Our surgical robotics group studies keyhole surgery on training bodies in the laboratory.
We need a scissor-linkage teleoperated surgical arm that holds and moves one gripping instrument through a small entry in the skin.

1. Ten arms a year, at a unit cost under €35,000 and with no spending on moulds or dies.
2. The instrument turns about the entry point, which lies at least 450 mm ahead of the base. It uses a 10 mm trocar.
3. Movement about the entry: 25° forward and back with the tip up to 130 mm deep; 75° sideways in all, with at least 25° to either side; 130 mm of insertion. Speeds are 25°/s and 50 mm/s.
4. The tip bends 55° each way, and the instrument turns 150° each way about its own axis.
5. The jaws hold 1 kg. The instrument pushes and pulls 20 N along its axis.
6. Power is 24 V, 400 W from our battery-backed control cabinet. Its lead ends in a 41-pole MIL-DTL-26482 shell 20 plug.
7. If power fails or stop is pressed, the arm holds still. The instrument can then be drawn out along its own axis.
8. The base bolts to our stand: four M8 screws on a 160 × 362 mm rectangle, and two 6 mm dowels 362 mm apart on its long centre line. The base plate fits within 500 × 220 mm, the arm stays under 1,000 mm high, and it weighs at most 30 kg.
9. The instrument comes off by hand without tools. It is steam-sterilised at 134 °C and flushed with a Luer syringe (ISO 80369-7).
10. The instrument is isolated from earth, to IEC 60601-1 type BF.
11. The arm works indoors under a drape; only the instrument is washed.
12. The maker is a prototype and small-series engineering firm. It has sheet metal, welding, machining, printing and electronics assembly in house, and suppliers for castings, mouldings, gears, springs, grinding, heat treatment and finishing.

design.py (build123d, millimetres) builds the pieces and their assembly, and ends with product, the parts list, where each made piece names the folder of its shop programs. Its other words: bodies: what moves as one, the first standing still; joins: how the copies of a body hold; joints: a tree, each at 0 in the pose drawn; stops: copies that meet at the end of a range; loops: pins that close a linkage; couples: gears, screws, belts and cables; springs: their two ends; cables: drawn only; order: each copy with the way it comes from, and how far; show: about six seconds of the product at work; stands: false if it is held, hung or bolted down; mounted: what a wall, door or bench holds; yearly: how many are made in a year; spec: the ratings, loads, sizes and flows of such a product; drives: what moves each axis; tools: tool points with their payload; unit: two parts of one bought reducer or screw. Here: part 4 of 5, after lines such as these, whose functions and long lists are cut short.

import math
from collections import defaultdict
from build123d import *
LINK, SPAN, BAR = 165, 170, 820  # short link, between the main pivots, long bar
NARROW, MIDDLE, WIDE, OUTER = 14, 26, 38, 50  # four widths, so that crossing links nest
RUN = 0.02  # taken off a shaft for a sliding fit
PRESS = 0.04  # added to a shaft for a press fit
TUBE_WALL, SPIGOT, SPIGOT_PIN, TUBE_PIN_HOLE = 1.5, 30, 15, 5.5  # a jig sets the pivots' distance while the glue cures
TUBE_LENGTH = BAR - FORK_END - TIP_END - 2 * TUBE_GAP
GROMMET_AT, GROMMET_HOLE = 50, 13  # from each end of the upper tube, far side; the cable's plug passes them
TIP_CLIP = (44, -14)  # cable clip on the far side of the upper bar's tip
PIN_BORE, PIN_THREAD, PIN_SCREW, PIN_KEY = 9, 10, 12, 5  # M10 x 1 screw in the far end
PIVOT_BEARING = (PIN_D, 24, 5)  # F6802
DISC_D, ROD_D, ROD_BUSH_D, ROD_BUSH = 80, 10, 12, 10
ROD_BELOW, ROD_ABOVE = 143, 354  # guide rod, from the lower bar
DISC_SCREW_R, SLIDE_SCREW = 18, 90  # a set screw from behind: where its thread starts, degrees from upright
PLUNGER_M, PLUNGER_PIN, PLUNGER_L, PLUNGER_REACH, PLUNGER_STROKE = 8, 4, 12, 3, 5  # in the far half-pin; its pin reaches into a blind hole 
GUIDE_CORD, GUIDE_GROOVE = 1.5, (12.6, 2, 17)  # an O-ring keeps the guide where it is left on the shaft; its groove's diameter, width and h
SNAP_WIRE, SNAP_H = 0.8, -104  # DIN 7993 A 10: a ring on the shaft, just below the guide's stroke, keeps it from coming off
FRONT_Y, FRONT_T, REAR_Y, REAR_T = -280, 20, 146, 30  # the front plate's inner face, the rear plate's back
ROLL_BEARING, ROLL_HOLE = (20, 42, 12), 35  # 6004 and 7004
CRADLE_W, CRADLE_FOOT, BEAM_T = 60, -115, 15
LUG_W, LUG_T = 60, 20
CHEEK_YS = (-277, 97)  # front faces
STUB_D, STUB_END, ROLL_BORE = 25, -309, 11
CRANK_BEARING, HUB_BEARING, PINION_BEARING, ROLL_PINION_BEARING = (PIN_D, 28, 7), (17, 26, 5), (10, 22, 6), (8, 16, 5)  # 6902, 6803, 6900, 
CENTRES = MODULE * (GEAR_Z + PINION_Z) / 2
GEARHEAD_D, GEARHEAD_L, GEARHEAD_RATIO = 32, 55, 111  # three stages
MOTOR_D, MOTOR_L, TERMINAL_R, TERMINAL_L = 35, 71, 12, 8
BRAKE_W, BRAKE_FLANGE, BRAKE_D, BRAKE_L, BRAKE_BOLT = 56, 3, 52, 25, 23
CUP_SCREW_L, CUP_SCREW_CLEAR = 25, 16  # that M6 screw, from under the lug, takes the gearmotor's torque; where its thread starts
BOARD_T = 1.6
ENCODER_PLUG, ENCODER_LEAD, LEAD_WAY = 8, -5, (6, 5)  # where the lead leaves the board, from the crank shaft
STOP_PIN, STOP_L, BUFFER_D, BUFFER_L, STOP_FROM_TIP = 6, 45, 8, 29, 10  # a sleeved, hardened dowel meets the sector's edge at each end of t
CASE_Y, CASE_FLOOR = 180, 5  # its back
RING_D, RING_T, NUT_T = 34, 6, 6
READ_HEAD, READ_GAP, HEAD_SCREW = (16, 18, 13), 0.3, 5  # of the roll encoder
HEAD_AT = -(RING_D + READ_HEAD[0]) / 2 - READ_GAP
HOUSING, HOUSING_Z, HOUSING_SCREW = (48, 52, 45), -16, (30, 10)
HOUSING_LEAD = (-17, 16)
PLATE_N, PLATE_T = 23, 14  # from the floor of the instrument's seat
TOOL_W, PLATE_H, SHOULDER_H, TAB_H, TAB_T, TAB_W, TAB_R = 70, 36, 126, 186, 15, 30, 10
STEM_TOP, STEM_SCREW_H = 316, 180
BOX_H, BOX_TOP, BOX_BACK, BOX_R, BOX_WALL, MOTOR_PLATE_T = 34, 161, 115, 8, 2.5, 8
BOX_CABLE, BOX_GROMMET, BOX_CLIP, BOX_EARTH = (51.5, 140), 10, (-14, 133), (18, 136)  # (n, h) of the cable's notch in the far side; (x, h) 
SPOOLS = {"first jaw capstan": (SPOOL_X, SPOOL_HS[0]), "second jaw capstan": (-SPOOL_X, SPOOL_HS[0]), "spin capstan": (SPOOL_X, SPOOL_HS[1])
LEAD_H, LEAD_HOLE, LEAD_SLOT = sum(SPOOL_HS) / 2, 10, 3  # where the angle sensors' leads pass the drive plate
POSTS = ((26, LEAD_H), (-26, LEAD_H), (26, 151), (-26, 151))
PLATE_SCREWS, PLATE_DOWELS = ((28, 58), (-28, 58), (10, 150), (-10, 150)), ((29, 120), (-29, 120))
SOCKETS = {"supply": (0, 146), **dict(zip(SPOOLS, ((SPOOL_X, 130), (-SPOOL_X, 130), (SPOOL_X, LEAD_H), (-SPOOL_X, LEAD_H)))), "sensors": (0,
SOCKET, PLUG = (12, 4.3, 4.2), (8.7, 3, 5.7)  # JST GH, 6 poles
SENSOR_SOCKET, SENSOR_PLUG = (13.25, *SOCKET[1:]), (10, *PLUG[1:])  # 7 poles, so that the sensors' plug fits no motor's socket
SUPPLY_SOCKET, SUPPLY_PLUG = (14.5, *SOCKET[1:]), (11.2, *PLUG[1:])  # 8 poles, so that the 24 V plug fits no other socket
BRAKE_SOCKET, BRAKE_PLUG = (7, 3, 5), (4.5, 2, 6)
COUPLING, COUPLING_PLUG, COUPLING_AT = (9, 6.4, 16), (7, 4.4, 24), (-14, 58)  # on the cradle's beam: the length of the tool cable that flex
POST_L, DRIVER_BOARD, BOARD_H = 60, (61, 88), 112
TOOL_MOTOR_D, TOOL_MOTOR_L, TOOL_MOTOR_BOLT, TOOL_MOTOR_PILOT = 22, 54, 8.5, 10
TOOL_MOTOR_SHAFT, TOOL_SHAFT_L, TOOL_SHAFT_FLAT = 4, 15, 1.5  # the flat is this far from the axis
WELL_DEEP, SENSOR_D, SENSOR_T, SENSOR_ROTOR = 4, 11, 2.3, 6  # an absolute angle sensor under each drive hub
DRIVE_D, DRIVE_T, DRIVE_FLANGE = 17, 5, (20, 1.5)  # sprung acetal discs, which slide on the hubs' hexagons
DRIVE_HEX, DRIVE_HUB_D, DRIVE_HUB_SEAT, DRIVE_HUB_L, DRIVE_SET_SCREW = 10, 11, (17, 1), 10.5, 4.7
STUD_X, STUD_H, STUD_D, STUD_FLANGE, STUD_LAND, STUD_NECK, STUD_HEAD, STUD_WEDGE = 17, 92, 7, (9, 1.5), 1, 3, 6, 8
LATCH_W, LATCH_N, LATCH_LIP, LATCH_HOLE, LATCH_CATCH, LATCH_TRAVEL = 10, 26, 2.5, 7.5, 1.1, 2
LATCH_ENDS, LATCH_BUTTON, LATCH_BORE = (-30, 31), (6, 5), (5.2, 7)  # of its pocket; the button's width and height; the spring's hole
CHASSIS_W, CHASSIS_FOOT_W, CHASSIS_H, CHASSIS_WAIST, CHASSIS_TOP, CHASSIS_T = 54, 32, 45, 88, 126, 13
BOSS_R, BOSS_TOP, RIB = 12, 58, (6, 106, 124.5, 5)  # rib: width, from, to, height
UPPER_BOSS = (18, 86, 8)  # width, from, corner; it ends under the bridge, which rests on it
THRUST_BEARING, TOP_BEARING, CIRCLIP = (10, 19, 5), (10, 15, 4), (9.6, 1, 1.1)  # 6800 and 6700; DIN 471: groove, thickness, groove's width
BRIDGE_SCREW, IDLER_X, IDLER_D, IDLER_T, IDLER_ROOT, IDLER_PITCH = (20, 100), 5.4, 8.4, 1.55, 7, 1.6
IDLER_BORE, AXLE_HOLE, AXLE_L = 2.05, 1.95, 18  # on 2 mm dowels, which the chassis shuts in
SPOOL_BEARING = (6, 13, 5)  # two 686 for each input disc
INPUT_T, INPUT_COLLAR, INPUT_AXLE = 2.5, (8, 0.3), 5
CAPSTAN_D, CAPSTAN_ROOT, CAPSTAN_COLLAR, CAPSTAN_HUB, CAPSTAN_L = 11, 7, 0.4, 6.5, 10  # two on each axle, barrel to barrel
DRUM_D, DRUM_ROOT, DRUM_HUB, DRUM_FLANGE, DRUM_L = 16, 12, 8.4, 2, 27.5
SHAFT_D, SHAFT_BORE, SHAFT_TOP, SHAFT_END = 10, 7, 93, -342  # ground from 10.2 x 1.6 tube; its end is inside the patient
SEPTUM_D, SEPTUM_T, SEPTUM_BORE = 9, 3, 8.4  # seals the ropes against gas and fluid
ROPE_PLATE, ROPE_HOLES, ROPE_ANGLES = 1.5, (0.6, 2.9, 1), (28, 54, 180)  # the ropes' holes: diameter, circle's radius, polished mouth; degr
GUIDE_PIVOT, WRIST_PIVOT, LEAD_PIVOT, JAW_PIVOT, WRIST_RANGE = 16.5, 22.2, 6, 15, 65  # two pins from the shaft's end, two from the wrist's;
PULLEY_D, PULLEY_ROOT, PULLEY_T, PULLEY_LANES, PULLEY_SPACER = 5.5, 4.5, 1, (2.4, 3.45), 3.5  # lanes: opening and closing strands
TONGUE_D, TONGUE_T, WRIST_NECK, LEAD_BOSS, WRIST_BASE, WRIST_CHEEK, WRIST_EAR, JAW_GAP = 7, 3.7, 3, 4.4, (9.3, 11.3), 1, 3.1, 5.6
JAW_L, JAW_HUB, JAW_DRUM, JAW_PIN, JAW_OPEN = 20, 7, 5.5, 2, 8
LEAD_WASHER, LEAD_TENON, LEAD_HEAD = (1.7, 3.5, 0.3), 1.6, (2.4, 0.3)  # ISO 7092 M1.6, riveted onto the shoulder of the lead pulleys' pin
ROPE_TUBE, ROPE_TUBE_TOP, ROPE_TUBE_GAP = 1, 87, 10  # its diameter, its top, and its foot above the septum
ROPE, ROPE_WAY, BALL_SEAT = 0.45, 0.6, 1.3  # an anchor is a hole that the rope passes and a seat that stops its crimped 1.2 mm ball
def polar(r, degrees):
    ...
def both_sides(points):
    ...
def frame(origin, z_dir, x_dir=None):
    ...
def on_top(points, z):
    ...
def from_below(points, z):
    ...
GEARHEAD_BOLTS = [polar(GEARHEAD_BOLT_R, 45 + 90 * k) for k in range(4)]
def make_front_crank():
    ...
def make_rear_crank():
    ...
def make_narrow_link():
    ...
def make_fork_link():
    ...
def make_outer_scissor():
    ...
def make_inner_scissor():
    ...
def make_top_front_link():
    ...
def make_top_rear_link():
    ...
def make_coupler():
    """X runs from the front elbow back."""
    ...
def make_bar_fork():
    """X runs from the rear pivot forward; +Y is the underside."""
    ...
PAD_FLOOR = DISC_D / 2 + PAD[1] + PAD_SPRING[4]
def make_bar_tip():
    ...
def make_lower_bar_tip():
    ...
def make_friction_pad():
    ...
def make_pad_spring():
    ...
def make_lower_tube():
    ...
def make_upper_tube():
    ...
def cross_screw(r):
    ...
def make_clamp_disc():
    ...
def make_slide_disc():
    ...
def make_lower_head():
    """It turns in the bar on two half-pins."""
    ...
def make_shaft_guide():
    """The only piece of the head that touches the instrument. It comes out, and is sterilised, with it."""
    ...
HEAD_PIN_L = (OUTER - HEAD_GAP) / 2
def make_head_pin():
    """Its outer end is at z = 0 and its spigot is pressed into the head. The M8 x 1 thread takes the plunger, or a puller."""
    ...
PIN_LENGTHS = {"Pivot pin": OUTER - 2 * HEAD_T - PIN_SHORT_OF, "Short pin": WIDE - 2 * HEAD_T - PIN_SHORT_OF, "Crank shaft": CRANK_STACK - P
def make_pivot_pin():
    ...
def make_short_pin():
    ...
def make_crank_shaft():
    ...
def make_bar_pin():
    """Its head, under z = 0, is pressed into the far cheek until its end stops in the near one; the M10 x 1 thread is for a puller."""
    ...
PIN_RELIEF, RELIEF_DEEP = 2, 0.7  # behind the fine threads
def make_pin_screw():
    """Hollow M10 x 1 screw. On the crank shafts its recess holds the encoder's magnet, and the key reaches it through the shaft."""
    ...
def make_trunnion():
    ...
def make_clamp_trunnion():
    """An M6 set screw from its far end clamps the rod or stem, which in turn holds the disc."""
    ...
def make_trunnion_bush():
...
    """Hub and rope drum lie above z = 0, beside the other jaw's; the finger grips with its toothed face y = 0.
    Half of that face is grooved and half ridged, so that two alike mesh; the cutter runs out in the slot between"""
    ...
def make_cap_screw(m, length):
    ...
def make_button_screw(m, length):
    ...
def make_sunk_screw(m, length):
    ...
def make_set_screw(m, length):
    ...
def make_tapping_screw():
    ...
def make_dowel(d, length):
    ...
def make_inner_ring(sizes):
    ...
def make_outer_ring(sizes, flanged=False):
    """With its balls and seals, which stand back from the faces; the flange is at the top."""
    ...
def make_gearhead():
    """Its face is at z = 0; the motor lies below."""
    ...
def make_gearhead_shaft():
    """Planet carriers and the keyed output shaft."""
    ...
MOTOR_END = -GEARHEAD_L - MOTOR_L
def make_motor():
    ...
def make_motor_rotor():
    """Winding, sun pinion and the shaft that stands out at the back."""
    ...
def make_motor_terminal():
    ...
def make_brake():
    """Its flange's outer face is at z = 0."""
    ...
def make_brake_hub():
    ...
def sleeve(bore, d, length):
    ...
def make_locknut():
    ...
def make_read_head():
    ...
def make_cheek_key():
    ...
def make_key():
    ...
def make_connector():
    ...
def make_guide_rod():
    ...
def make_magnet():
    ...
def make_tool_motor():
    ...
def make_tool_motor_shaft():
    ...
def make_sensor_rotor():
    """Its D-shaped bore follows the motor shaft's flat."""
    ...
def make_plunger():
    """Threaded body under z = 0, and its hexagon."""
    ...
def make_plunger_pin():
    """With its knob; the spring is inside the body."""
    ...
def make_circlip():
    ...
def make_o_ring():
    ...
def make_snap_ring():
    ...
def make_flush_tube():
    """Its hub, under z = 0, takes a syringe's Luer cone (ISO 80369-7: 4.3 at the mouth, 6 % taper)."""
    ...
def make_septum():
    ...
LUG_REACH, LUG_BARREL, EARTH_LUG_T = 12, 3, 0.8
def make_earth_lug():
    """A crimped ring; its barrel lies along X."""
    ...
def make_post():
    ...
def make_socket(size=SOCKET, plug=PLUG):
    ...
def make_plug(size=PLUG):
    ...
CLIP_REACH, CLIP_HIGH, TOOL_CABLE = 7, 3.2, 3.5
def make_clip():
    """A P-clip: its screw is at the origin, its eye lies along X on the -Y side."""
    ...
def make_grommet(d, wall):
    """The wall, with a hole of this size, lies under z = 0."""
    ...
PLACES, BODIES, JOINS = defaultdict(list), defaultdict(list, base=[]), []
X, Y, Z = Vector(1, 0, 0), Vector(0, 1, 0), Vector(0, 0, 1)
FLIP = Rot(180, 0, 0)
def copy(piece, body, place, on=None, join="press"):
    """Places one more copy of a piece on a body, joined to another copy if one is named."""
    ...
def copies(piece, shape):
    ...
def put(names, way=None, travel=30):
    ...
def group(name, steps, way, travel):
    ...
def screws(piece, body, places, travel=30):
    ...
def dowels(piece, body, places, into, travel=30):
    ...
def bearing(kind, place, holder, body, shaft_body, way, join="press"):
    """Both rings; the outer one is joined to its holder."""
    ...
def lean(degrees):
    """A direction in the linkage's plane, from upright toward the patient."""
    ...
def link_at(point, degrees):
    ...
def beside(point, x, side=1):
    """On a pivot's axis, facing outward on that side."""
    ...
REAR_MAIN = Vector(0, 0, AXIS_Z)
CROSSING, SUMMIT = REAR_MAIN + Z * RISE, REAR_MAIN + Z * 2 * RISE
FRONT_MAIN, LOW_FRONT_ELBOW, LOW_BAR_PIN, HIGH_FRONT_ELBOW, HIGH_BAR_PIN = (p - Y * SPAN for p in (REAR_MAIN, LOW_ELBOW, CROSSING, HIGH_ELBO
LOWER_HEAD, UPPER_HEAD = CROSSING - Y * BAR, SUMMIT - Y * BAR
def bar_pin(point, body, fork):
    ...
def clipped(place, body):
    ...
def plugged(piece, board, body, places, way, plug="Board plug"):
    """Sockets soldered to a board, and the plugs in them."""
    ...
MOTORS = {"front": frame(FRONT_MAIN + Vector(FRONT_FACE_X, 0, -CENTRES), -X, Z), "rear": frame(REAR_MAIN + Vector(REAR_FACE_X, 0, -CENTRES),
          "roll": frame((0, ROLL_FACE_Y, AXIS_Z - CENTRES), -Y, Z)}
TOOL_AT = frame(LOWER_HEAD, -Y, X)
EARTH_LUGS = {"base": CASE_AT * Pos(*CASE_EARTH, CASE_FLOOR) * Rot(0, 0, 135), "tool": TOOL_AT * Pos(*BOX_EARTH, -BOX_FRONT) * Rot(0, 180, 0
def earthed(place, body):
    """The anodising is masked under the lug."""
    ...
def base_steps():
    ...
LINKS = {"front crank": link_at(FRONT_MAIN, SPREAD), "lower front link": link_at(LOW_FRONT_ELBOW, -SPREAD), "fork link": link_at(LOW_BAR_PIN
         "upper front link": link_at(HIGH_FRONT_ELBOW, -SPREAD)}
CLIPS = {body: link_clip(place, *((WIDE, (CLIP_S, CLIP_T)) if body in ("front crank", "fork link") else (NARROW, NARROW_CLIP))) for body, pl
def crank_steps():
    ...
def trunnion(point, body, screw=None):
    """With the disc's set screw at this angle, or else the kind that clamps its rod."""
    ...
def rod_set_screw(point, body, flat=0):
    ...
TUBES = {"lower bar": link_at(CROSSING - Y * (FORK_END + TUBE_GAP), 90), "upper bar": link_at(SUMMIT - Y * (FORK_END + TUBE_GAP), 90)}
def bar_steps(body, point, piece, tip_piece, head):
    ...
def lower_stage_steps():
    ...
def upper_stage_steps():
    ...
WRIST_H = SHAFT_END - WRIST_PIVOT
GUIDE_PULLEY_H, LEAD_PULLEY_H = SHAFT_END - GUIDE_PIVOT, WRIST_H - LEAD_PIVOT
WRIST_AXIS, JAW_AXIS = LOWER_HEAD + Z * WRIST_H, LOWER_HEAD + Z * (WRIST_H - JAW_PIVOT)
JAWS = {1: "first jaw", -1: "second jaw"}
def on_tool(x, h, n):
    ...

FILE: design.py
def on_spool(body, n):
    """With X, and so each set screw, facing outward."""
    x, h = SPOOLS[body]
    return on_tool(x, h, n) * Rot(0, 0, 0 if x > 0 else 180)


def up_tool(h):
    return Pos(LOWER_HEAD + Z * h)


def capstan(body, inner):
    piece, screw = ("Spin capstan", SPIN_SCREW) if body == "spin capstan" else ("Capstan", CAPSTAN_SCREW)
    place = on_spool(body, CAPSTAN_L) if inner else on_spool(body, -CAPSTAN_L) * FLIP
    return [put(copy(piece, body, place), -Y), screws("Set screw M3x3", body, [place * frame(((INPUT_AXLE - RUN) / 2 + 3, 0, screw), X)], 10)]


def wrist_steps():
    link = copy("Wrist link", "wrist", up_tool(WRIST_H) * FLIP)
    jaws = [copy("Jaw", body, frame(JAW_AXIS, X * side, lean(180 + side * JAW_OPEN))) for side, body in JAWS.items()]
    pulleys = lambda body, h, lanes: [put(copy("Wrist pulley", body, on_tool(0, h, side * n)), X, 10) for n in reversed(lanes) for side in (1, -1)]
    head = [put(link), *group("jaws", [put(jaws[0]), put(jaws[1], -X, 10)], -Z, 30), put(copy("Jaw rivet", "wrist", beside(JAW_AXIS, 0), link, "stake"), X, 15)]
    washer = copy("Lead washer", "wrist", on_tool(0, LEAD_PULLEY_H, LEAD_GRIP / 2 + LEAD_WASHER[2]))
    head += [*pulleys("wrist", LEAD_PULLEY_H, PULLEY_LANES[:1]), put(copy("Lead rivet", "wrist", on_tool(0, LEAD_PULLEY_H, 0), washer, "stake"), -Y, 15), put(washer, Y, 10)]
    clevis = copy("Clevis", "shaft", up_tool(SHAFT_END) * FLIP, "Instrument shaft-1", "glue")
    pin = lambda h: put(copy("Wrist rivet", "shaft", on_tool(0, h, 0), clevis, "stake"), -Y, 15)
    return [put(clevis), *pulleys("shaft", GUIDE_PULLEY_H, PULLEY_LANES), put(copy("Pulley spacer", "shaft", on_tool(0, GUIDE_PULLEY_H, TONGUE_T / 2)), X, 10), pin(GUIDE_PULLEY_H),
            *pulleys("shaft", WRIST_H, PULLEY_LANES), *group("wrist link", head, -Z, 20), pin(WRIST_H)]


def shaft_steps():
    shaft = copy("Instrument shaft", "shaft", up_tool(SHAFT_END))
    clips = [put(copy("Circlip", "shaft", up_tool(h)), Z, 60) for h in CIRCLIP_HS]
    guide = [put(copy("Shaft guide", "lower head", link_at(LOWER_HEAD, 0))), put(copy("O-ring", "lower head", up_tool(GUIDE_GROOVE[2])), Z, 15)]
    return [put(shaft), put(copy("Snap ring", "shaft", up_tool(SNAP_H)), Z, 210), *group("guide", guide, Z, 130),
            clips[0], bearing("Thrust", up_tool(CHASSIS_H), "Chassis-1", "tool", "shaft", Z) | {"travel": 60}, clips[1],
            put(copy("Septum", "shaft", up_tool(SEPTUM_H) * FLIP), -Z, 20), *group("wrist", wrist_steps(), -Z, 20)]


def instrument_steps():
    chassis = copy("Chassis", "tool", TOOL_AT)
    steps = [put(chassis), put([copy("Latch stud", "tool", on_tool(x, h, CHASSIS_N) * FLIP, chassis) for x, h in STUDS], -Y, 40),
             dowels("Dowel 2x8", "tool", [on_tool(*SPIN_STOP, CHASSIS_N + SPIN_STOP_DEEP)], chassis)]
    top = bearing("Top", up_tool(UPPER_BOSS[1]), chassis, "tool", "shaft", None)
    steps.append(top | {"path": [[0, 0, -TOP_BEARING[2] - 1], [0, -40, 0]]})
    for body in SPOOLS:
        steps += [bearing("Spool", on_spool(body, n), chassis, "tool", body, way) for n, way in ((PLATE_N, Y), (CHASSIS_N + SPOOL_BEARING[2], -Y))]
        steps += [put(copy("Input disc", body, on_spool(body, INPUT_N)), Y, 50), *capstan(body, True)]
    drum_at = up_tool(BOSS_TOP + 0.1) * Rot(0, 0, -90)
    steps += [put(copy("Spin drum", "shaft", drum_at), -Y, 40), *group("shaft", shaft_steps(), -Z, 60), screws("Set screw M3x3", "shaft", [drum_at * frame(((SHAFT_D - RUN / 2) / 2 + 3, 0, DRUM_HUB / 2), X)], 10)]
    bridge = copy("Idler bridge", "tool", TOOL_AT)
    idlers = [put(copy("Idler", "tool", on_tool(side * IDLER_X, BRIDGE_Y, lane * IDLER_PITCH)), Z, 20) for side, lanes in IDLER_LANES.items() for lane in lanes]
    steps += group("bridge", [put(bridge), *idlers, dowels("Dowel 2x18", "tool", [on_tool(side * IDLER_X, BRIDGE_Y, CHASSIS_N - AXLE_L) * FLIP for side in (1, -1)], bridge)], -Y, 40)
    steps.append(screws("Cap screw M2.5x16", "tool", [on_tool(x, h, PLATE_N - 3) * FLIP for x, h in both_sides([BRIDGE_SCREW])]))
    steps.append(put(copy("Flush tube", "tool", up_tool(RIB[2]), chassis), Z, 470))
    return steps + [step for body in SPOOLS for step in capstan(body, False)]


def tool_motor_steps(body, plate):
    motor_at, hub_at, disc_at = on_spool(body, BOX_FRONT), on_spool(body, DRIVE_HUB_N), on_spool(body, INPUT_N + DRIVE_T)
    sensor_at = motor_at * Pos(0, 0, SENSOR_FLOOR)
    return [put([copy("Tool motor", "tool", motor_at), copy("Tool motor shaft", body, motor_at)], Y),
            screws("Cap screw M2x6", "tool", [motor_at * at for at in on_top(TOOL_MOTOR_BOLTS, WELL_FLOOR - 2.2)]),
            put([copy("Angle sensor", "tool", sensor_at, plate, "glue"), copy("Sensor rotor", body, sensor_at)], -Y),
            put(copy("Drive hub", body, hub_at), -Y), screws("Set screw M3x3", body, [hub_at * frame((TOOL_SHAFT_FLAT + 3, 0, DRIVE_SET_SCREW), X)], 4.5),
            put(copy("Drive spring", body, hub_at * Pos(0, 0, DRIVE_HUB_SEAT[1])), -Y), put(copy("Drive disc", body, disc_at), -Y, 20)]


LATCH_AT = on_tool(0, STUD_H, LATCH_N)
LATCH_SEATS = [(LATCH_AT * Pos(x, 0, -LATCH_T / 2)).position for x in (LATCH_END - LATCH_BORE[1], LATCH_ENDS[1])]
CROSS_SCREW_OUT = 20 - ROD_D / 2 + 0.25  # its tip bears on the bore's far wall


def tool_steps():
    plate = copy("Tool plate", "tool", TOOL_AT)
    latch = [put(copy("Latch slide", "latch", LATCH_AT)), put(copy("Latch spring", "tool", frame(LATCH_SEATS[0], X)), X, 15)]
    steps = [put(plate), put(copy("Stem", "tool", up_tool(STEM_FOOT), plate), Z), screws("Set screw M4x20", "tool", [on_tool(0, STEM_SCREW_H, CROSS_SCREW_OUT) * FLIP], 50),
             dowels("Dowel 3x10", "tool", [on_tool(x, h, PLATE_BACK - 6) * FLIP for x, h in PLATE_DOWELS], plate), *group("latch", latch, Y, 20)]
    drive = copy("Drive plate", "tool", on_tool(0, 0, BOX_FRONT))
    steps += group("tool drive", [put(drive), *(step for body in SPOOLS for step in tool_motor_steps(body, drive))], Y, 40)
    board = copy("Driver board", "tool", on_tool(0, BOARD_H, BOX_FRONT + POST_L + BOARD_T))
    sockets = lambda *names: [on_tool(*SOCKETS[name], BOX_FRONT + POST_L) for name in names]
    board_steps = [put(board), *plugged("Board socket", board, "tool", sockets(*SPOOLS), -Y), *plugged("Sensor socket", board, "tool", sockets("sensors"), -Y, "Sensor plug"),
                   *plugged("Supply socket", board, "tool", sockets("supply"), -Y, "Supply plug")]
    steps += [screws("Countersunk screw M4x16", "tool", [on_tool(x, h, BOX_FRONT) * FLIP for x, h in PLATE_SCREWS], 70),
              *clipped(on_tool(*BOX_CLIP, BOX_FRONT) * FLIP, "tool"), *earthed(EARTH_LUGS["tool"], "tool"), screws("Post", "tool", [on_tool(x, h, BOX_FRONT) * FLIP for x, h in POSTS]),
              *group("driver board", board_steps, Y, 30)]
    cover = copy("Drive cover", "tool", on_tool(0, 0, BOX_FRONT))
    grommet = copy("Box grommet", "tool", TOOL_AT * frame((-TOOL_W / 2, BOX_CABLE[1], -BOX_CABLE[0]), -X), cover, "snap")
    return steps + [*group("drive cover", [put(cover), put(grommet, -X, 10)], Y, 90), screws("Cap screw M3x16", "tool", [on_tool(x, h, BOX_BACK - 3.5) * FLIP for x, h in POSTS])]


TIP_CLIP_AT = link_at(UPPER_HEAD, -90) * frame((*TIP_CLIP, -OUTER / 2), -Z, Y)


def last_steps():
    bar = bar_steps("upper bar", SUMMIT, "Upper tube", "Bar tip", NARROW)
    bar += [put([copy("Tube grommet", "upper bar", TUBES["upper bar"] * at, "Upper tube-1", "snap") for at in from_below([(GROMMET_AT, 0), (TUBE_LENGTH - GROMMET_AT, 0)], -OUTER / 2)], -X, 10),
            put(copy("Pad spring", "upper bar", frame(UPPER_HEAD + Y * PAD_FLOOR, -Y)), -Y, 100), put(copy("Friction pad", "upper bar", frame(UPPER_HEAD + Y * DISC_D / 2, Y)), -Y, 100),
            put(copy("Clamp disc", "tool", link_at(UPPER_HEAD, 0)), -Y, 80), *trunnion(UPPER_HEAD, "tool"), *clipped(TIP_CLIP_AT, "upper bar"), *group("tool", tool_steps(), -Z, 120),
            screws("Set screw M4x20", "tool", [link_at(UPPER_HEAD, 0) * cross_screw(CROSS_SCREW_OUT)], 40), rod_set_screw(UPPER_HEAD, "tool", STEM_FLAT)]
    steps = [*group("upper bar", bar, Z, 130), *trunnion(SUMMIT, "slide disc", SLIDE_SCREW), bar_pin(HIGH_BAR_PIN, "upper bar", "Bar fork-2"),
             put(copy("Guide rod", "guide rod", Pos(CROSSING - Z * ROD_BELOW)), Z, 460), rod_set_screw(CROSSING, "guide rod")]
    # The instrument is changed with the arm drawn back, and without a tool. With the plunger drawn and the latch pressed, it comes off forward, its guide
    # with it, and its jaws go limp. It swings under 8 degrees about the trocar, which moves its tip by 2, and draws out along that past the upper head.
    fitting = group("instrument", instrument_steps(), -Y, 70)
    return steps + [fitting[0], fitting[1] | {"aside": {"Plunger pin-1": [-PLUNGER_STROKE, 0, 0], "Latch slide-1": [LATCH_TRAVEL, 0, 0]}}]


# Screws in metal and the locknut go in with medium threadlocker; the gears are greased.
ORDER = base_steps() + crank_steps() + lower_stage_steps() + upper_stage_steps() + last_steps()

# ---------------------------------------------------------------- cables
# One rail: 24 V, 16 A from the medical supply in the control cabinet, through the 41-pole connector (7.5 A a contact).
# Each branch has its fuse in the cabinet, ahead of its lead: 6.3 A a motor, 0.8 A a brake, 1.6 A the tool, 0.25 A an encoder.
# Roll, front and rear motor: a servo drive each in the cabinet, 5 A peak but 13 A together, on a red and a black 0.5 mm2 wire with push-on tabs.
# Three brakes: 24 V, 0.5 A each from the cabinet's safety relay, on a two-core lead. Stop button and pedal, at the
# cabinet, open that relay: it cuts the three drives, shorts their motors, and the brakes fall. The tool keeps its 24 V, and
# its driver board holds the four tool motors still. A second relay cuts that 24 V if an angle sensor keeps turning or falls silent.
# The arm's weight pulls the tool inward with 70 N, so no brake has a hand release: each opens only once its drive holds the load.
# If the mains fail, the supply's battery carries the rail. The cabinet's retract key opens the jaws, straightens the wrist,
# shuts the jaws, and then draws the tool out along its own axis.
# Two crank encoder boards and the roll read head: 5 V, 50 mA and SSI on RS-422 pairs from their drives, on a screened six-core lead each.
# Tool: 24 V, 1.2 A on two pairs and CAN on a third, to the driver board, which makes 3.3 V and feeds the four tool motors
# (limited to 0.27 A; a held grip takes 0.15 A, 0.8 W) and their encoders on six-core ribbons, and the four angle sensors on one loom.
# These sensors are absolute and no capstan makes a whole turn, so the instrument's pose is known again at once after a stop or a change.
# Protective earth: one contact of the connector, to a lug in the gear case and, by a seventh core of the tool cable, to a lug on the
# drive plate. The instrument floats, as a type BF applied part: it touches only the laminate tool plate and the acetal latch, drive discs
# and guide. Between it and earthed metal lie 4 mm or more of air or surface, or 1 mm of solid plastic.
def cable(d, finish, corners, cores=1, radius=None):
    """A cable along straight runs between (body, point) corners, each rounded to a radius."""
    radius, through = radius or 3.6 * d, []
    points = [point for _, point in corners]
    runs = [(b - a).normalized() for a, b in zip(points, points[1:])]
    for k, (body, point) in enumerate(corners):
        before, after = runs[max(k - 1, 0)], runs[min(k, len(runs) - 1)]
        back = radius * math.tan(math.radians(before.get_angle(after)) / 2)
        ends = [(point - before * back, before), (point + after * back, after)] if back > 0.3 else [(point, (before + after).normalized())]
        through += [[body, [round(v, 2) for v in at], [round(v, 3) for v in way]] for at, way in ends]
    return {"d": d, "cores": cores, "finish": finish, "through": through}


def along(body, *points):
    """Corners on one body, with z measured from the roll axis."""
    return [(body, REAR_MAIN + Vector(point)) for point in points]


LANE_R, BEAM_LANE, CONTACTS_Y = 3.7, BEAM_TOP + CLIP_HIGH, CASE_Y + HOUSING[2] - 10


def to_connector(lane, rise_y, foot):
    """From a foot on the cradle, up the rear cheek and through the roll shaft, in which it twists."""
    x, z = lane
    return [*along("cradle", (foot[0], rise_y, foot[1]), (x, rise_y, z), (x, CHEEK_YS[1] + 20, z)),
            *along("base", (x, CASE_Y + 2, z), (x, CONTACTS_Y - 8, z + HOUSING_Z + 4), (x, CONTACTS_Y, z + HOUSING_Z + 4))]


def motor_wire(axis, side):
    """From its terminal, round to the hidden side of the motor, and back along it to the gearhead."""
    z, out = MOTOR_END - TERMINAL_L / 2, MOTOR_D / 2 + 3.5
    start = [(0, TERMINAL_R + 1.4, z), (0, out, z)] if side > 0 else [(-0.4, -TERMINAL_R, z), (-7, -TERMINAL_R, z), (-7, out, z)]
    return [(MOTORS[axis] * Pos(*point)).position for point in (*start, (*start[-1][:2], -GEARHEAD_L - 1))]


def lug_end(body, out=0):
    return (EARTH_LUGS[body] * Pos(LUG_REACH + out, 0, (LUG_BARREL + EARTH_LUG_T) / 2)).position


def base_cables():
    cables, lanes = [], [polar(LANE_R, 22.5 + 45 * k) for k in range(8)]
    for side, colour, k in ((1, "red", 0), (-1, "black", 1)):
        near, way_y, way_z = 14 + side * 0.9, CASE_Y + HOUSING_LEAD[1], HOUSING_Z + HOUSING_LEAD[0]
        front = [*(("cradle", p) for p in motor_wire("front", side)), *along("cradle", (56, -128 - side, BEAM_LANE), (near, -128 - side, BEAM_LANE))]
        rear = [*(("cradle", p) for p in motor_wire("rear", side)), *along("cradle", (56, 40, -72 + 2 * side), (20, 70, -72 + 2 * side))]
        roll = [*(("base", p) for p in motor_wire("roll", side)),
                *along("base", (-36 + side, way_y, -50), (-36 + side, way_y, way_z - side), (2 - side, way_y, way_z - side), (2 - side, CONTACTS_Y, HOUSING_Z - 11 - side))]
        cables += [cable(1.6, colour + " plastic", corners) for corners in (front + to_connector(lanes[7 - k], 89, (near, BEAM_LANE)), rear + to_connector(lanes[k], 80, (8, -70 + 2 * side)), roll)]
    flange_x, groove_x, plug_end = -(CRADLE_W / 2 + LUG_T + BRAKE_FLANGE / 2), -(CRADLE_W / 2 + LUG_T - 3), BRAKE_W / 2 + 1 + BRAKE_PLUG[2]
    for y, k in ((-SPAN, 0), (0, 1)):
        brake = along("cradle", (flange_x, y + plug_end, -CENTRES), (flange_x, y + 43, -CENTRES))
        encoder = along("cradle", (groove_x, y + ENCODER_PLUG, ENCODER_LEAD), (groove_x, y + 42, ENCODER_LEAD), (groove_x, y + 46, -55))
        if y:
            brake += along("cradle", (-20, y + 47, BEAM_TOP + 1.5))
            encoder += along("cradle", (-24, y + 58, BEAM_TOP + 2))
        cables += [cable(2, "grey plastic", brake + to_connector(lanes[5 - 3 * k], 88 - 12 * k, (-20, BEAM_TOP + 1.5) if y else (-12, -CENTRES)), 2),
                   cable(2.5, "grey plastic", encoder + to_connector(lanes[4 - k], 84 - 4 * k, (-24, BEAM_TOP + 2) if y else (-14, -55)), 6)]
    brake_y, head_y = REAR_Y + BRAKE_FLANGE / 2, CASE_Y - CASE_FLOOR - 9
    cables.append(cable(2, "grey plastic", along("base", (-plug_end, brake_y, -CENTRES), (-43, brake_y, -CENTRES), (-43, 168, -CENTRES), (-6, 166, -30),
                                                 (-6, CASE_Y + 12, -28), (-6, CONTACTS_Y, HOUSING_Z - 8)), 2))
    cables.append(cable(2.5, "grey plastic", along("base", (HEAD_AT, head_y, -READ_HEAD[1] / 2 - 1 - PLUG[2]), (HEAD_AT, head_y, -25), (-6, head_y, -25), (-9, CASE_Y + 12, -22), (-9, CONTACTS_Y, HOUSING_Z - 4)), 6))
    lug = [("base", lug_end("base", out)) for out in (0, 18)]
    return [*cables, cable(1.6, "green plastic", lug + along("base", (9, CASE_Y - CASE_FLOOR - 2, -22), (9, CONTACTS_Y, HOUSING_Z - 4)))]


def tool_cables():
    """To the coupling; then up the far side of the front chain, over the centre of each pivot, through the upper bar and into the drive box."""
    outside = -OUTER / 2 - 3
    lane, coupled = COUPLING_AT
    fixed = cable(TOOL_CABLE, "grey plastic", along("cradle", (lane, coupled, BEAM_LANE)) + to_connector((0, 0), 82, (lane, BEAM_LANE)), 7)
    corners = along("cradle", (lane, coupled - 1 - COUPLING_PLUG[2], BEAM_LANE), (lane, -120, BEAM_LANE), (-24.5, -124, -30), (-24.5, -SPAN + 16, 2))
    for body, place in LINKS.items():
        eye = (CLIPS[body] * Pos(0, -CLIP_REACH, CLIP_HIGH)).position
        run = Plane(place).x_dir
        start = (eye - place.position).dot(run)
        out = lambda s: place.position + run * s + X * outside
        if body != "front crank":
            corners.append((body, out(start - 36)))
        corners += [(body, eye - run * 9), (body, eye + run * 9), (body, out(min(start + 36, LINK - 30))), (body, out(LINK))]
    first, last = ((TUBES["upper bar"] * Pos(x, 0, (TUBE_WALL - OUTER) / 2)).position for x in (GROMMET_AT, TUBE_LENGTH - GROMMET_AT))
    corners += [("upper bar", first + Vector(-13, 6, 0)), ("upper bar", first + Vector(13, -6, 0)), ("upper bar", last + Vector(14, 3, 0)), ("upper bar", last + Vector(-19, -3, 0))]
    eye = (TIP_CLIP_AT * Pos(0, -CLIP_REACH, CLIP_HIGH)).position
    corners += [("upper bar", eye + Z * 19), ("upper bar", eye - Z * 14)]
    n, h, clipped_n = *BOX_CABLE, BOX_FRONT + CLIP_HIGH
    x_plug, h_plug = SOCKETS["supply"]
    loop_and_box = ((-72, h + 40, 95), (-66, h + 4, 105), (-50, h, n + 3), (-22, h, clipped_n), (3, h, clipped_n), (x_plug, h_plug, n + 28), (x_plug, h_plug, PLUG_N))  # slack for the pitch
    return [fixed, cable(TOOL_CABLE, "grey plastic", corners + [("tool", on_tool(*p).position) for p in loop_and_box], 7)]


def box_cables():
    """The motors' ribbons, the angle sensors' loom, and the earth core where it leaves the tool cable."""
    in_box = lambda *points: [("tool", on_tool(*point).position) for point in points]
    cables, sensor_n = [], BOX_FRONT - SENSOR_FLOOR - SENSOR_T / 2
    for body, (x, h) in SPOOLS.items():
        plug_x, plug_h = SOCKETS[body]
        edge = h + math.copysign(TOOL_MOTOR_D / 2, plug_h - h)
        cables.append(cable(1, "grey plastic", in_box((x, edge, PLUG_N - 10), (plug_x, plug_h, PLUG_N - 10), (plug_x, plug_h, PLUG_N)), 6))
        way = math.copysign(1, h - LEAD_H)
        lane, middle = LEAD_H + way, math.copysign(1, x)
        cables.append(cable(1, "grey plastic", in_box((x, h - way * SENSOR_D / 2, sensor_n), (x, lane, sensor_n), (x, lane, BOX_FRONT + 12), (middle, lane, BOX_FRONT + 30), (middle, lane, PLUG_N)), 3))
    earth = in_box((BOX_CLIP[0] + 6, BOX_CABLE[1], BOX_FRONT + CLIP_HIGH)) + [("tool", lug_end("tool", out)) for out in (5, 0)]
    return [*cables, cable(1.2, "green plastic", earth)]


def rope(*stations, d=ROPE):
    """Over (body, x, h, n, radius) stations. A rope turns left round a positive radius, seen from the front, and passes through a station that has none."""
    legs = []
    for (_, x0, h0, n0, r0), (_, x1, h1, n1, r1) in zip(stations, stations[1:]):
        heading = math.degrees(math.atan2(h1 - h0, x1 - x0) - math.asin((r1 - r0) / math.hypot(x1 - x0, h1 - h0)))
        right = Vector(polar(1, heading - 90))
        legs.append((Vector(x0, h0, -n0) + right * r0, Vector(x1, h1, -n1) + right * r1, heading))
    through = []
    for k, (body, x, h, n, r) in enumerate(stations):
        ways = [(leg[end], (leg[1] - leg[0]).normalized()) for leg, end in ((legs[k - 1] if k else None, 1), (legs[k] if k < len(legs) else None, 0)) if leg]
        if len(ways) == 2 and r:
            middle = legs[k - 1][2] + math.copysign(math.copysign(1, r) * (legs[k][2] - legs[k - 1][2]) % 360, r) / 2
            ways.insert(1, (Vector(x, h, -n) + Vector(polar(r, middle - 90)), Vector(polar(1, middle))))
        elif len(ways) == 2:
            ways = [(ways[0][0], (ways[0][1] + ways[1][1]).normalized())]
        through += [[body, [round(v, 2) for v in (TOOL_AT * Pos(at)).position], [round(v, 3) for v in (way.X, -way.Z, way.Y)]] for at, way in ways]
    return {"d": d, "finish": "steel", "through": through}


ROPE_BOW = (0.415, 0.5, -1)  # one wrist strand lies round a closing strand in the shaft: at what part of its run, and how far aside

def ropes():
    """Each jaw's strands cross between the guide and wrist pulleys, and so stay on them while the wrist bends. The closing strand runs straight on to its drum;
    the opening strand crosses once more, to a lead pulley in line with its own. No strand meets a groove or drum at more than 4 degrees."""
    strands = []

    def strand(body, side, lane, way, angle, *wrist, bow=None):
        """From its capstan over an idler, and down the shaft in its tube."""
        n = lane * IDLER_PITCH
        top, foot = Vector(side * (IDLER_X - ROPE_IDLER), BRIDGE_Y, n), Vector(polar(way * ROPE_HOLES[1], angle))
        foot = Vector(foot.X, SEPTUM_H, foot.Y)
        knee = top + (foot - top) * (bow[0] if bow else 0.5) + (Vector(bow[1], 0, bow[2]) if bow else Vector())
        ends = [end + (knee - end) * ((h - end.Y) / (knee.Y - end.Y)) for end, h in ((top, ROPE_TUBE_TOP), (foot, SEPTUM_H + ROPE_TUBE_GAP))]
        tube = [("shaft", *point, 0) for point in (ends[0], knee, ends[1])]
        holes = [("shaft", foot.X, h, foot.Z, 0) for h in (SEPTUM_H, SEPTUM_H - SEPTUM_T)]
        strands.append(rope((body, *SPOOLS[body], n, way * ROPE_CAPSTAN), ("tool", side * IDLER_X, BRIDGE_Y, n, side * ROPE_IDLER), *tube, *holes, *wrist))
        strands.append(rope(*tube, d=ROPE_TUBE))

    for way in (1, -1):  # behind the axis, and before it
        for side, jaw in JAWS.items():
            closing = way != side
            n = way * PULLEY_LANES[closing]
            pulleys = [("shaft", 0, GUIDE_PULLEY_H, n, -way * ROPE_PULLEY), ("shaft", 0, WRIST_H, n, way * ROPE_PULLEY), *([] if closing else [("wrist", 0, LEAD_PULLEY_H, n, -way * ROPE_PULLEY)])]
            strand(jaw + " capstan", side, way / 2, way, ROPE_ANGLES[closing], *pulleys, (jaw, side * JAW_LANE, WRIST_H - JAW_PIVOT, way * ROPE_JAW, 0))
        strand("wrist capstan", -1, 1.5 * way, way, ROPE_ANGLES[2], ("wrist", 0, WRIST_H, 0, way * ROPE_WRIST), ("wrist", -way * WRIST_NECK / 2, WRIST_H - WRIST_ANCHOR, 0, 0), bow=ROPE_BOW if way < 0 else None)
        x, h = SPOOLS["spin capstan"]
        strands.append(rope(("spin capstan", x, h - way * ROPE_SPIN, way * ROPE_DRUM, 0), ("shaft", 0, h - way * ROPE_SPIN, way * ROPE_DRUM, 0)))
    return strands


CABLES = [*base_cables(), *tool_cables(), *box_cables(), *ropes()]


# ---------------------------------------------------------------- assembly
if __name__ == "__main__":
    assembly = Compound(children=[
        *copies("Base floor", make_base_floor()),  # Base floor
        *copies("Rear plate", make_rear_plate()),  # Rear plate
        *copies("Roll shim", make_roll_shim()),  # Roll shim
        *copies("Rear roll outer ring", make_outer_ring(ROLL_BEARING)),  # Rear roll outer ring
        *copies("Rear roll inner ring", make_inner_ring(ROLL_BEARING)),  # Rear roll inner ring
        *copies("Bearing retainer", make_bearing_retainer()),  # Bearing retainer
        *copies("Roll pinion outer ring", make_outer_ring(ROLL_PINION_BEARING)),  # Roll pinion outer ring
        *copies("Roll pinion inner ring", make_inner_ring(ROLL_PINION_BEARING)),  # Roll pinion inner ring
        *copies("Brake", make_brake()),  # Brake
        *copies("Brake hub", make_brake_hub()),  # Brake hub
        *copies("Brake socket", make_socket(BRAKE_SOCKET, BRAKE_PLUG)),  # Brake socket
        *copies("Brake plug", make_plug(BRAKE_PLUG)),  # Brake plug
        *copies("Buffer", sleeve(STOP_PIN, BUFFER_D, BUFFER_L)),  # Buffer
        *copies("Cradle beam", make_cradle_beam()),  # Cradle beam
        *copies("Cradle cheek", make_cradle_cheek()),  # Cradle cheek
        *copies("Front stub", make_front_stub()),  # Front stub
        *copies("Front roll outer ring", make_outer_ring(ROLL_BEARING)),  # Front roll outer ring
        *copies("Front roll inner ring", make_inner_ring(ROLL_BEARING)),  # Front roll inner ring
        *copies("Roll shaft", make_roll_shaft()),  # Roll shaft
        *copies("Cable bush", sleeve(ROLL_BORE - 1, ROLL_BORE - 0.05, ROLL_LENGTH)),  # Cable bush
        *copies("Cheek key", make_cheek_key()),  # Cheek key
        *copies("Key", make_key()),  # Key
        *copies("Brake plate", make_brake_plate()),  # Brake plate
        *copies("Motor plate", make_motor_plate()),  # Motor plate
        *copies("Crank outer ring", make_outer_ring(CRANK_BEARING)),  # Crank outer ring
        *copies("Crank inner ring", make_inner_ring(CRANK_BEARING)),  # Crank inner ring
        *copies("Pinion outer ring", make_outer_ring(PINION_BEARING)),  # Pinion outer ring
        *copies("Pinion inner ring", make_inner_ring(PINION_BEARING)),  # Pinion inner ring
        *copies("Motor cup", make_motor_cup()),  # Motor cup
        *copies("Short motor cup", make_short_motor_cup()),  # Short motor cup
        *copies("Bearing ring", make_bearing_ring()),  # Bearing ring
        *copies("Hub outer ring", make_outer_ring(HUB_BEARING)),  # Hub outer ring
        *copies("Hub inner ring", make_inner_ring(HUB_BEARING)),  # Hub inner ring
        *copies("Gearhead", make_gearhead()),  # Gearhead
        *copies("Motor", make_motor()),  # Motor
        *copies("Motor rotor", make_motor_rotor()),  # Motor rotor
        *copies("Gearhead shaft", make_gearhead_shaft()),  # Gearhead shaft
        *copies("Motor terminal", make_motor_terminal()),  # Motor terminal
        *copies("Front pinion", make_front_pinion()),  # Front pinion
        *copies("Rear pinion", make_rear_pinion()),  # Rear pinion
        *copies("Cable clip", make_clip()),  # Cable clip
        *copies("Coupling", make_socket(COUPLING, COUPLING_PLUG)),  # Coupling
        *copies("Coupling plug", make_plug(COUPLING_PLUG)),  # Coupling plug
        *copies("Front plate", make_front_plate()),  # Front plate
        *copies("Roll sector", make_roll_sector()),  # Roll sector
        *copies("Encoder ring", sleeve(ROLL_BEARING[0], RING_D, RING_T)),  # Encoder ring
        *copies("Locknut", make_locknut()),  # Locknut
        *copies("Gear case", make_gear_case()),  # Gear case
        *copies("Roll pinion", make_roll_pinion()),  # Roll pinion
        *copies("Read head", make_read_head()),  # Read head
        *copies("Head socket", make_socket()),  # Head socket
        *copies("Earth lug", make_earth_lug()),  # Earth lug
        *copies("Connector housing", make_connector_housing()),  # Connector housing
        *copies("Connector", make_connector()),  # Connector
        *copies("Front crank", make_front_crank()),  # Front crank
        *copies("Crank gear", make_crank_gear()),  # Crank gear
        *copies("Pivot outer ring", make_outer_ring(PIVOT_BEARING, flanged=True)),  # Pivot outer ring
        *copies("Pivot inner ring", make_inner_ring(PIVOT_BEARING)),  # Pivot inner ring
        *copies("Pin screw", make_pin_screw()),  # Pin screw
        *copies("Encoder board", make_encoder_board()),  # Encoder board
        *copies("Crank shaft", make_crank_shaft()),  # Crank shaft
        *copies("Magnet", make_magnet()),  # Magnet
        *copies("Side socket", make_socket()),  # Side socket
        *copies("Board plug", make_plug()),  # Board plug
        *copies("Encoder cover", make_encoder_cover()),  # Encoder cover
        *copies("Rear crank", make_rear_crank()),  # Rear crank
        *copies("Narrow link", make_narrow_link()),  # Narrow link
        *copies("Coupler", make_coupler()),  # Coupler
        *copies("Outer scissor", make_outer_scissor()),  # Outer scissor
        *copies("Inner scissor", make_inner_scissor()),  # Inner scissor
        *copies("Clamp disc", make_clamp_disc()),  # Clamp disc
        *copies("Pivot pin", make_pivot_pin()),  # Pivot pin
        *copies("Lower head", make_lower_head()),  # Lower head
        *copies("Head pin", make_head_pin()),  # Head pin
        *copies("Plunger", make_plunger()),  # Plunger
        *copies("Plunger pin", make_plunger_pin()),  # Plunger pin
        *copies("Bar fork", make_bar_fork()),  # Bar fork
        *copies("Bar tip", make_bar_tip()),  # Bar tip
        *copies("Pad spring", make_pad_spring()),  # Pad spring
        *copies("Friction pad", make_friction_pad()),  # Friction pad
        *copies("Lower bar tip", make_lower_bar_tip()),  # Lower bar tip
        *copies("Lower tube", make_lower_tube()),  # Lower tube
        *copies("Trunnion bush", make_trunnion_bush()),  # Trunnion bush
        *copies("Slide bush", sleeve(ROD_D + 0.05, ROD_BUSH_D + PRESS, ROD_BUSH)),  # Slide bush
        *copies("Trunnion", make_trunnion()),  # Trunnion
        *copies("Clamp trunnion", make_clamp_trunnion()),  # Clamp trunnion
        *copies("Fork link", make_fork_link()),  # Fork link
        *copies("Bar pin", make_bar_pin()),  # Bar pin
        *copies("Top front link", make_top_front_link()),  # Top front link
        *copies("Top rear link", make_top_rear_link()),  # Top rear link
        *copies("Short pin", make_short_pin()),  # Short pin
        *copies("Slide disc", make_slide_disc()),  # Slide disc
        *copies("Tool plate", make_tool_plate()),  # Tool plate
        *copies("Stem", make_stem()),  # Stem
        *copies("Latch slide", make_latch_slide()),  # Latch slide
        *copies("Latch spring", make_latch_spring()),  # Latch spring
        *copies("Drive plate", make_drive_plate()),  # Drive plate
        *copies("Tool motor", make_tool_motor()),  # Tool motor
        *copies("Tool motor shaft", make_tool_motor_shaft()),  # Tool motor shaft
        *copies("Angle sensor", sleeve(SENSOR_ROTOR + 0.1, SENSOR_D, SENSOR_T)),  # Angle sensor
        *copies("Sensor rotor", make_sensor_rotor()),  # Sensor rotor
        *copies("Drive hub", make_drive_hub()),  # Drive hub
        *copies("Drive spring", make_drive_spring()),  # Drive spring
        *copies("Drive disc", make_drive_disc()),  # Drive disc
        *copies("Driver board", make_driver_board()),  # Driver board
        *copies("Post", make_post()),  # Post
        *copies("Board socket", make_socket()),  # Board socket
        *copies("Sensor socket", make_socket(SENSOR_SOCKET, SENSOR_PLUG)),  # Sensor socket
        *copies("Sensor plug", make_plug(SENSOR_PLUG)),  # Sensor plug
        *copies("Supply socket", make_socket(SUPPLY_SOCKET, SUPPLY_PLUG)),  # Supply socket
        *copies("Supply plug", make_plug(SUPPLY_PLUG)),  # Supply plug
        *copies("Drive cover", make_drive_cover()),  # Drive cover
        *copies("Box grommet", make_grommet(BOX_GROMMET, BOX_WALL)),  # Box grommet
        *copies("Chassis", make_chassis()),  # Chassis
        *copies("Latch stud", make_latch_stud()),  # Latch stud
        *copies("Thrust outer ring", make_outer_ring(THRUST_BEARING)),  # Thrust outer ring
        *copies("Thrust inner ring", make_inner_ring(THRUST_BEARING)),  # Thrust inner ring
        *copies("Top outer ring", make_outer_ring(TOP_BEARING)),  # Top outer ring
        *copies("Top inner ring", make_inner_ring(TOP_BEARING)),  # Top inner ring
        *copies("Spool outer ring", make_outer_ring(SPOOL_BEARING)),  # Spool outer ring
        *copies("Spool inner ring", make_inner_ring(SPOOL_BEARING)),  # Spool inner ring
        *copies("Input disc", make_input_disc()),  # Input disc
        *copies("Capstan", make_capstan()),  # Capstan
        *copies("Spin capstan", make_spin_capstan()),  # Spin capstan
        *copies("Instrument shaft", make_instrument_shaft()),  # Instrument shaft
        *copies("Shaft guide", make_shaft_guide()),  # Shaft guide
        *copies("O-ring", make_o_ring()),  # O-ring
        *copies("Snap ring", make_snap_ring()),  # Snap ring
        *copies("Flush tube", make_flush_tube()),  # Flush tube
        *copies("Circlip", make_circlip()),  # Circlip
        *copies("Septum", make_septum()),  # Septum
        *copies("Clevis", make_clevis()),  # Clevis
        *copies("Wrist pulley", make_wrist_pulley()),  # Wrist pulley
        *copies("Pulley spacer", make_pulley_spacer()),  # Pulley spacer
        *copies("Wrist rivet", make_wrist_rivet()),  # Wrist rivet
        *copies("Jaw rivet", make_jaw_rivet()),  # Jaw rivet
        *copies("Lead rivet", make_lead_rivet()),  # Lead rivet
        *copies("Lead washer", sleeve(*LEAD_WASHER)),  # Lead washer
        *copies("Wrist link", make_wrist_link()),  # Wrist link
        *copies("Jaw", make_jaw()),  # Jaw
        *copies("Spin drum", make_spin_drum()),  # Spin drum
        *copies("Idler bridge", make_idler_bridge()),  # Idler bridge
        *copies("Idler", make_idler()),  # Idler
        *copies("Upper tube", make_upper_tube()),  # Upper tube
        *copies("Tube grommet", make_grommet(GROMMET_HOLE, TUBE_WALL)),  # Tube grommet
        *copies("Guide rod", make_guide_rod()),  # Guide rod
        *copies("Button screw M2.5x6", make_button_screw(2.5, 6)),  # Button screw M2.5x6
        *copies("Button screw M3x5", make_button_screw(3, 5)),  # Button screw M3x5
        *copies("Button screw M3x6", make_button_screw(3, 6)),  # Button screw M3x6
        *copies("Button screw M4x10", make_button_screw(4, 10)),  # Button screw M4x10
        *copies("Cap screw M2x6", make_cap_screw(2, 6)),  # Cap screw M2x6
        *copies("Cap screw M2.5x16", make_cap_screw(2.5, 16)),  # Cap screw M2.5x16
        *copies("Cap screw M3x8", make_cap_screw(3, 8)),  # Cap screw M3x8
        *copies("Cap screw M3x16", make_cap_screw(3, 16)),  # Cap screw M3x16
        *copies("Cap screw M4x16", make_cap_screw(4, 16)),  # Cap screw M4x16
        *copies("Cap screw M6x20", make_cap_screw(6, 20)),  # Cap screw M6x20
        *copies("Cap screw M6x85", make_cap_screw(6, 85)),  # Cap screw M6x85
        *copies("Cap screw M8x30", make_cap_screw(8, 30)),  # Cap screw M8x30
        *copies("Countersunk screw M3x8", make_sunk_screw(3, 8)),  # Countersunk screw M3x8
        *copies("Countersunk screw M3x10", make_sunk_screw(3, 10)),  # Countersunk screw M3x10
        *copies("Countersunk screw M4x16", make_sunk_screw(4, 16)),  # Countersunk screw M4x16
        *copies("Countersunk screw M4x20", make_sunk_screw(4, 20)),  # Countersunk screw M4x20
        *copies("Dowel 2x8", make_dowel(2, 8)),  # Dowel 2x8
        *copies("Dowel 2x18", make_dowel(2, AXLE_L)),  # Dowel 2x18
        *copies("Dowel 3x10", make_dowel(3, 10)),  # Dowel 3x10
        *copies("Dowel 4x16", make_dowel(4, 16)),  # Dowel 4x16
        *copies("Dowel 5x12", make_dowel(5, 12)),  # Dowel 5x12
        *copies("Dowel 6x20", make_dowel(6, 20)),  # Dowel 6x20
        *copies("Dowel 6x45", make_dowel(STOP_PIN, STOP_L)),  # Dowel 6x45
        *copies("Set screw M3x3", make_set_screw(3, 3)),  # Set screw M3x3
        *copies("Set screw M4x8", make_set_screw(4, 8)),  # Set screw M4x8
        *copies("Set screw M4x20", make_set_screw(4, 20)),  # Set screw M4x20
        *copies("Set screw M6x8", make_set_screw(6, 8)),  # Set screw M6x8
        *copies("Set screw M6x10", make_set_screw(6, 10)),  # Set screw M6x10
        *copies("Set screw M6x25", make_set_screw(6, CUP_SCREW_L)),  # Set screw M6x25
        *copies("Spacer 1", make_spacer(1)),  # Spacer 1
        *copies("Spacer 4", make_spacer(4)),  # Spacer 4
        *copies("Spacer 5", make_spacer(5)),  # Spacer 5
        *copies("Spacer 6", make_spacer(6)),  # Spacer 6
        *copies("Spacer 7", make_spacer(7)),  # Spacer 7
        *copies("Spacer 11", make_spacer(11)),  # Spacer 11
        *copies("Spacer 13", make_spacer(13)),  # Spacer 13
        *copies("Spacer 16", make_spacer(16)),  # Spacer 16
        *copies("Tapping screw", make_tapping_screw()),  # Tapping screw
    ])


# ---------------------------------------------------------------- product
GREY, BRIGHT, BLACK = "#7c838e anodised aluminium", "stainless steel", "#161616 plastic"
MADE = {
    ("aluminium 6061-T6", GREY): ["Base floor", "Front plate", "Rear plate", "Gear case", "Cradle beam", "Motor plate", "Brake plate", *CUP_SKIRTS, "Lower tube", "Upper tube"],
    ("aluminium 7075-T6", GREY): ["Front crank", "Rear crank", "Narrow link", "Fork link", "Outer scissor", "Inner scissor", "Top front link", "Top rear link", "Coupler", "Bar fork", "Bar tip",
                                  "Lower bar tip", "Clamp disc", "Slide disc", "Lower head", "Cradle cheek", "Bearing ring"],
    ("aluminium 6061-T6", "#2a2a2c anodised aluminium"): ["Drive plate"],
    ("aluminium 6061-T6", "#9694a8 anodised aluminium"): ["Chassis"],
    ("aluminium 5052-H32", GREY): ["Encoder cover"],
    ("stainless steel 303", BRIGHT): ["Front stub", "Pivot pin", "Short pin", "Bar pin", "Crank shaft", "Pin screw", "Trunnion", "Clamp trunnion", "Input disc", "Capstan", "Spin drum",
                                      "Spin capstan", "Head pin", "Drive hub", "Latch stud", "Pulley spacer", *(f"Spacer {width}" for width in (4, 5, 6, 7, 11, 13, 16))],
    ("hardened shaft steel", "chrome"): ["Stem"],
    ("stainless steel 304", BRIGHT): ["Bearing retainer", "Roll shim", "Spacer 1", "Drive spring", "Latch spring"],
    ("spring steel", "steel"): ["Pad spring"],
    ("stainless steel 316", BRIGHT): ["Jaw rivet", "Wrist rivet", "Lead rivet"],
    ("stainless steel 420", BRIGHT): ["Jaw", "Wrist link", "Clevis"],
    ("stainless steel 440C", BRIGHT): ["Wrist pulley"],
    ("stainless steel 316", "blackened steel"): ["Instrument shaft"],
    ("alloy steel 42CrMo4", "#6c727c steel"): ["Roll shaft", "Crank gear", "Roll sector", "Front pinion", "Rear pinion", "Roll pinion"],
    ("phosphor bronze", "bronze"): ["Trunnion bush", "Idler"],
    ("phenolic laminate", "#7c838e paint"): ["Tool plate"],
    ("phenolic laminate", "brown plastic"): ["Friction pad"],
    ("acetal (POM)", "#7c838e plastic"): ["Shaft guide", "Latch slide", "Drive disc"],
    ("PEEK", "#8a8372 plastic"): ["Idler bridge"],
    ("PA12", BLACK): ["Drive cover", "Connector housing"],
    ("FR4", "green"): ["Encoder board", "Driver board"],
}
PIECES = {name: {"folder": name.lower().replace(" ", "_"), "material": material, "finish": finish} for (material, finish), names in MADE.items() for name in names}


def thread(male, d, pitch, start, end):
    return {"male": male, "d": d, "pitch": pitch, "from": list(start), "to": list(end)}


def bought(name, finish, grams, material="steel", **more):
    return {"bought": name, "finish": finish, "grams": grams, "material": material, **more}


for name, length in PIN_LENGTHS.items():
    PIECES[name]["threads"] = [thread(False, PIN_THREAD, 1, (0, 0, -length), (0, 0, PIN_SCREW + 2 - length))]
PIECES["Bar pin"]["threads"] = [thread(False, PIN_THREAD, 1, (0, 0, 0), (0, 0, -PIN_SCREW))]
PIECES["Head pin"]["threads"] = [thread(False, PLUNGER_M, 1, (0, 0, 0), (0, 0, -HEAD_PIN_L))]
PIECES["Pin screw"]["threads"] = [thread(True, PIN_THREAD, 1, (0, 0, -PIN_RELIEF), (0, 0, -PIN_SCREW))]
PIECES["Roll shaft"]["threads"] = [thread(True, ROLL_BEARING[0], 1, (0, 0, ROLL_NUT), (0, 0, ROLL_LENGTH))]
for name in ("Jaw rivet", "Wrist rivet", "Lead rivet"):
    PIECES[name]["set"] = True
STANDARDS = {"Cap screw": "ISO4762", "Button screw": "ISO7380", "Countersunk screw": "ISO10642", "Set screw": "ISO4026", "Dowel": "ISO2338"}
PIECES |= {name: {"bought": f"{standard} {name.split()[-1]}"} for name in PLACES for kind, standard in STANDARDS.items() if name.startswith(kind)}
for name in ("Set screw M3x3", "Cap screw M2.5x16"):  # the tool's
    PIECES[name] |= {"finish": BRIGHT, "material": BRIGHT}
for kind, number in (("Front roll", 6004), ("Crank", 6902), ("Hub", 6803), ("Pinion", 6900), ("Roll pinion", 688)):
    PIECES |= dict.fromkeys((kind + " outer ring", kind + " inner ring"), {"bought": f"BEARING {number}"})
for kind, number, sizes, grams in (("Spool", 686, SPOOL_BEARING, 2.7), ("Thrust", 6800, THRUST_BEARING, 5.4), ("Top", 6700, TOP_BEARING, 1.9)):
    name = "stainless ball bearing S{}-2RS {} x {} x {}, autoclavable".format(number, *sizes)
    PIECES |= {f"{kind} {part} ring": bought(name, BRIGHT, round(share * grams, 1), BRIGHT) for part, share in (("outer", 0.7), ("inner", 0.3))}
PIVOT, ANGULAR = "flanged ball bearing F6802-2RS 15 x 24 x 5, stainless", "angular-contact ball bearing 7004-2RS 20 x 42 x 12"
GEARMOTOR = "maxon RE 35 DC motor 24 V 90 W with planetary gearbox GP 32 HP 111:1, 8 N m"
TOOL_GEARMOTOR = "DC motor 22 mm 24 V 4 W, 36 ohm, with planetary gearbox 112:1, 0.8 N m, and encoder"
ROLL_ENCODER = "absolute encoder read head, 5 V, SSI, 17 bit, with JST GH socket"
SENSOR, PLUNGER = "hollow-shaft absolute angle sensor, 3.3 V, for a 4 mm D shaft", "stainless indexing plunger with rest position, 4 mm pin, M8 x 1"
BRAKE = "spring-applied power-off tooth brake 24 V 12 W, 20 N m"
PIECES |= {
    "Pivot outer ring": bought(PIVOT, BRIGHT, 5.5, BRIGHT), "Pivot inner ring": bought(PIVOT, BRIGHT, 2.5, BRIGHT),
    "Rear roll outer ring": bought(ANGULAR, "steel", 45), "Rear roll inner ring": bought(ANGULAR, "steel", 23),
    "Gearhead": bought(GEARMOTOR, "#8f8a7c steel", 120, threads=[thread(False, 3, 0.5, (x, y, 0), (x, y, -6)) for x, y in GEARHEAD_BOLTS]),
    "Gearhead shaft": bought(GEARMOTOR, "steel", 90), "Motor": bought(GEARMOTOR, "#12123a paint", 260), "Motor rotor": bought(GEARMOTOR, BRIGHT, 80),
    "Motor terminal": bought(GEARMOTOR, "tin", 0.2, "brass"),
    "Brake": bought(BRAKE, "zinc steel", 240), "Brake hub": bought(BRAKE, "steel", 60),
    "Brake socket": bought(BRAKE, BLACK, 0.1, "PA6"), "Brake plug": bought("keyed plug with latch, 2 poles, 2 A", BLACK, 0.1, "PA6"),
    "Coupling": bought("keyed in-line socket with adhesive foot, 8 poles, 3 A", BLACK, 1, "PA6"), "Coupling plug": bought("keyed in-line plug with latch, 8 poles, 3 A", BLACK, 1, "PA6"),
    "Tool motor": bought(TOOL_GEARMOTOR, "steel", 85, threads=[thread(False, 2, 0.4, (x, y, 0), (x, y, -5)) for x, y in TOOL_MOTOR_BOLTS]),
    "Tool motor shaft": bought(TOOL_GEARMOTOR, "steel", 4),
    "Angle sensor": bought(SENSOR, BLACK, 0.3, "PA6"), "Sensor rotor": bought(SENSOR, "white plastic", 0.05, "PA6"),
    "Plunger": bought(PLUNGER, BRIGHT, 5, BRIGHT, threads=[thread(True, PLUNGER_M, 1, (0, 0, 0), (0, 0, -PLUNGER_L))]), "Plunger pin": bought(PLUNGER, BRIGHT, 9, BRIGHT),
    "Circlip": bought("stainless circlip DIN 471 10 x 1", BRIGHT, 0.4, "stainless spring steel 301", flexible=True),
    "Snap ring": bought("round wire snap ring DIN 7993 A 10, blackened stainless", "blackened steel", 0.1, "stainless spring steel 301", flexible=True),
    "O-ring": {"bought": f"ORING {SHAFT_D}x{GUIDE_CORD}", "material": "rubber EPDM"},
    "Flush tube": bought("stainless blunt cannula 16 G, 1.6 x 1.2 x 443, with a female Luer slip hub", BRIGHT, 4.5, "stainless steel 304"),
    "Septum": bought("silicone septum 9 x 3, pierced by the ropes", "white rubber", 0.2, "silicone"),
    "Lead washer": bought("stainless washer ISO 7092 M1.6", BRIGHT, 0.02, "stainless steel 316"),
    "Buffer": bought("polyurethane tube 6 x 8, 95 Shore A, 29 long", "black rubber", 0.7, "rubber"),
    "Earth lug": bought("crimp ring terminal DIN 46234 3-1", "tin", 0.6, "copper"),
    "Encoder ring": bought("absolute magnetic encoder ring 20 x 34 x 6", "blackened steel", 24),
    "Read head": bought(ROLL_ENCODER, BLACK, 8, "aluminium", threads=[thread(False, 3, 0.5, (0, y, 0), (0, y, 7)) for y in (HEAD_SCREW, -HEAD_SCREW)]),
    "Head socket": bought(ROLL_ENCODER, "white plastic", 0.2, "PA6"),
    "Locknut": bought("locknut KM4 M20 x 1", "steel", 19, threads=[thread(False, ROLL_BEARING[0], 1, (0, 0, 0), (0, 0, NUT_T))]),
    "Cheek key": bought("parallel key DIN 6885-1 A 8 x 7 x 14", "steel", 5.4), "Key": bought("parallel key DIN 6885-1 B 6 x 6 x 14", "steel", 4),
    "Dowel 2x8": bought("hardened stainless dowel ISO 8734 2 x 8", BRIGHT, 0.2, "stainless steel 420"),
    "Dowel 2x18": bought("hardened stainless dowel ISO 8734 2 x 18", BRIGHT, 0.4, "stainless steel 420"),
    "Dowel 6x45": bought("hardened dowel ISO 8734 6 x 45", "steel", 10),
    "Connector": bought("flange receptacle MIL-DTL-26482 shell 20, 41 poles, 7.5 A", "nickel", 35, "aluminium"),
    "Guide rod": bought("hardened and ground stainless shaft 10 h6 x 497", BRIGHT, 303, BRIGHT),
    "Slide bush": bought("steel-backed, acetal-lined plain bush 10 x 12 x 10", "tin", 2),
    "Post": bought("hexagon standoff M3 x 60, male-female", "aluminium", 4, "aluminium",
                   threads=[thread(True, 3, 0.5, (0, 0, 0), (0, 0, -4.5)), thread(False, 3, 0.5, (0, 0, POST_L), (0, 0, POST_L - 10))]),
    "Cable bush": bought("nylon sleeve 10 x 11, as a cable bush", "white plastic", 1.5, "PA6"),
    "Cable clip": bought("nylon P-clip for 3.5 mm cable", "grey plastic", 0.4, "PA6"),
    "Tube grommet": bought("rubber grommet 10 x 13 for a 1.5 mm wall", "black rubber", 0.5, "rubber"),
    "Box grommet": bought("rubber grommet 7 x 10 for a 2.5 mm wall", "black rubber", 0.4, "rubber"),
    "Board socket": bought("keyed socket JST GH, 6 poles, top entry", "white plastic", 0.2, "PA6"),
    "Side socket": bought("keyed socket JST GH, 6 poles, side entry", "white plastic", 0.2, "PA6"),
    "Board plug": bought("keyed plug JST GHR-06V with latch", "white plastic", 0.1, "PA6"),
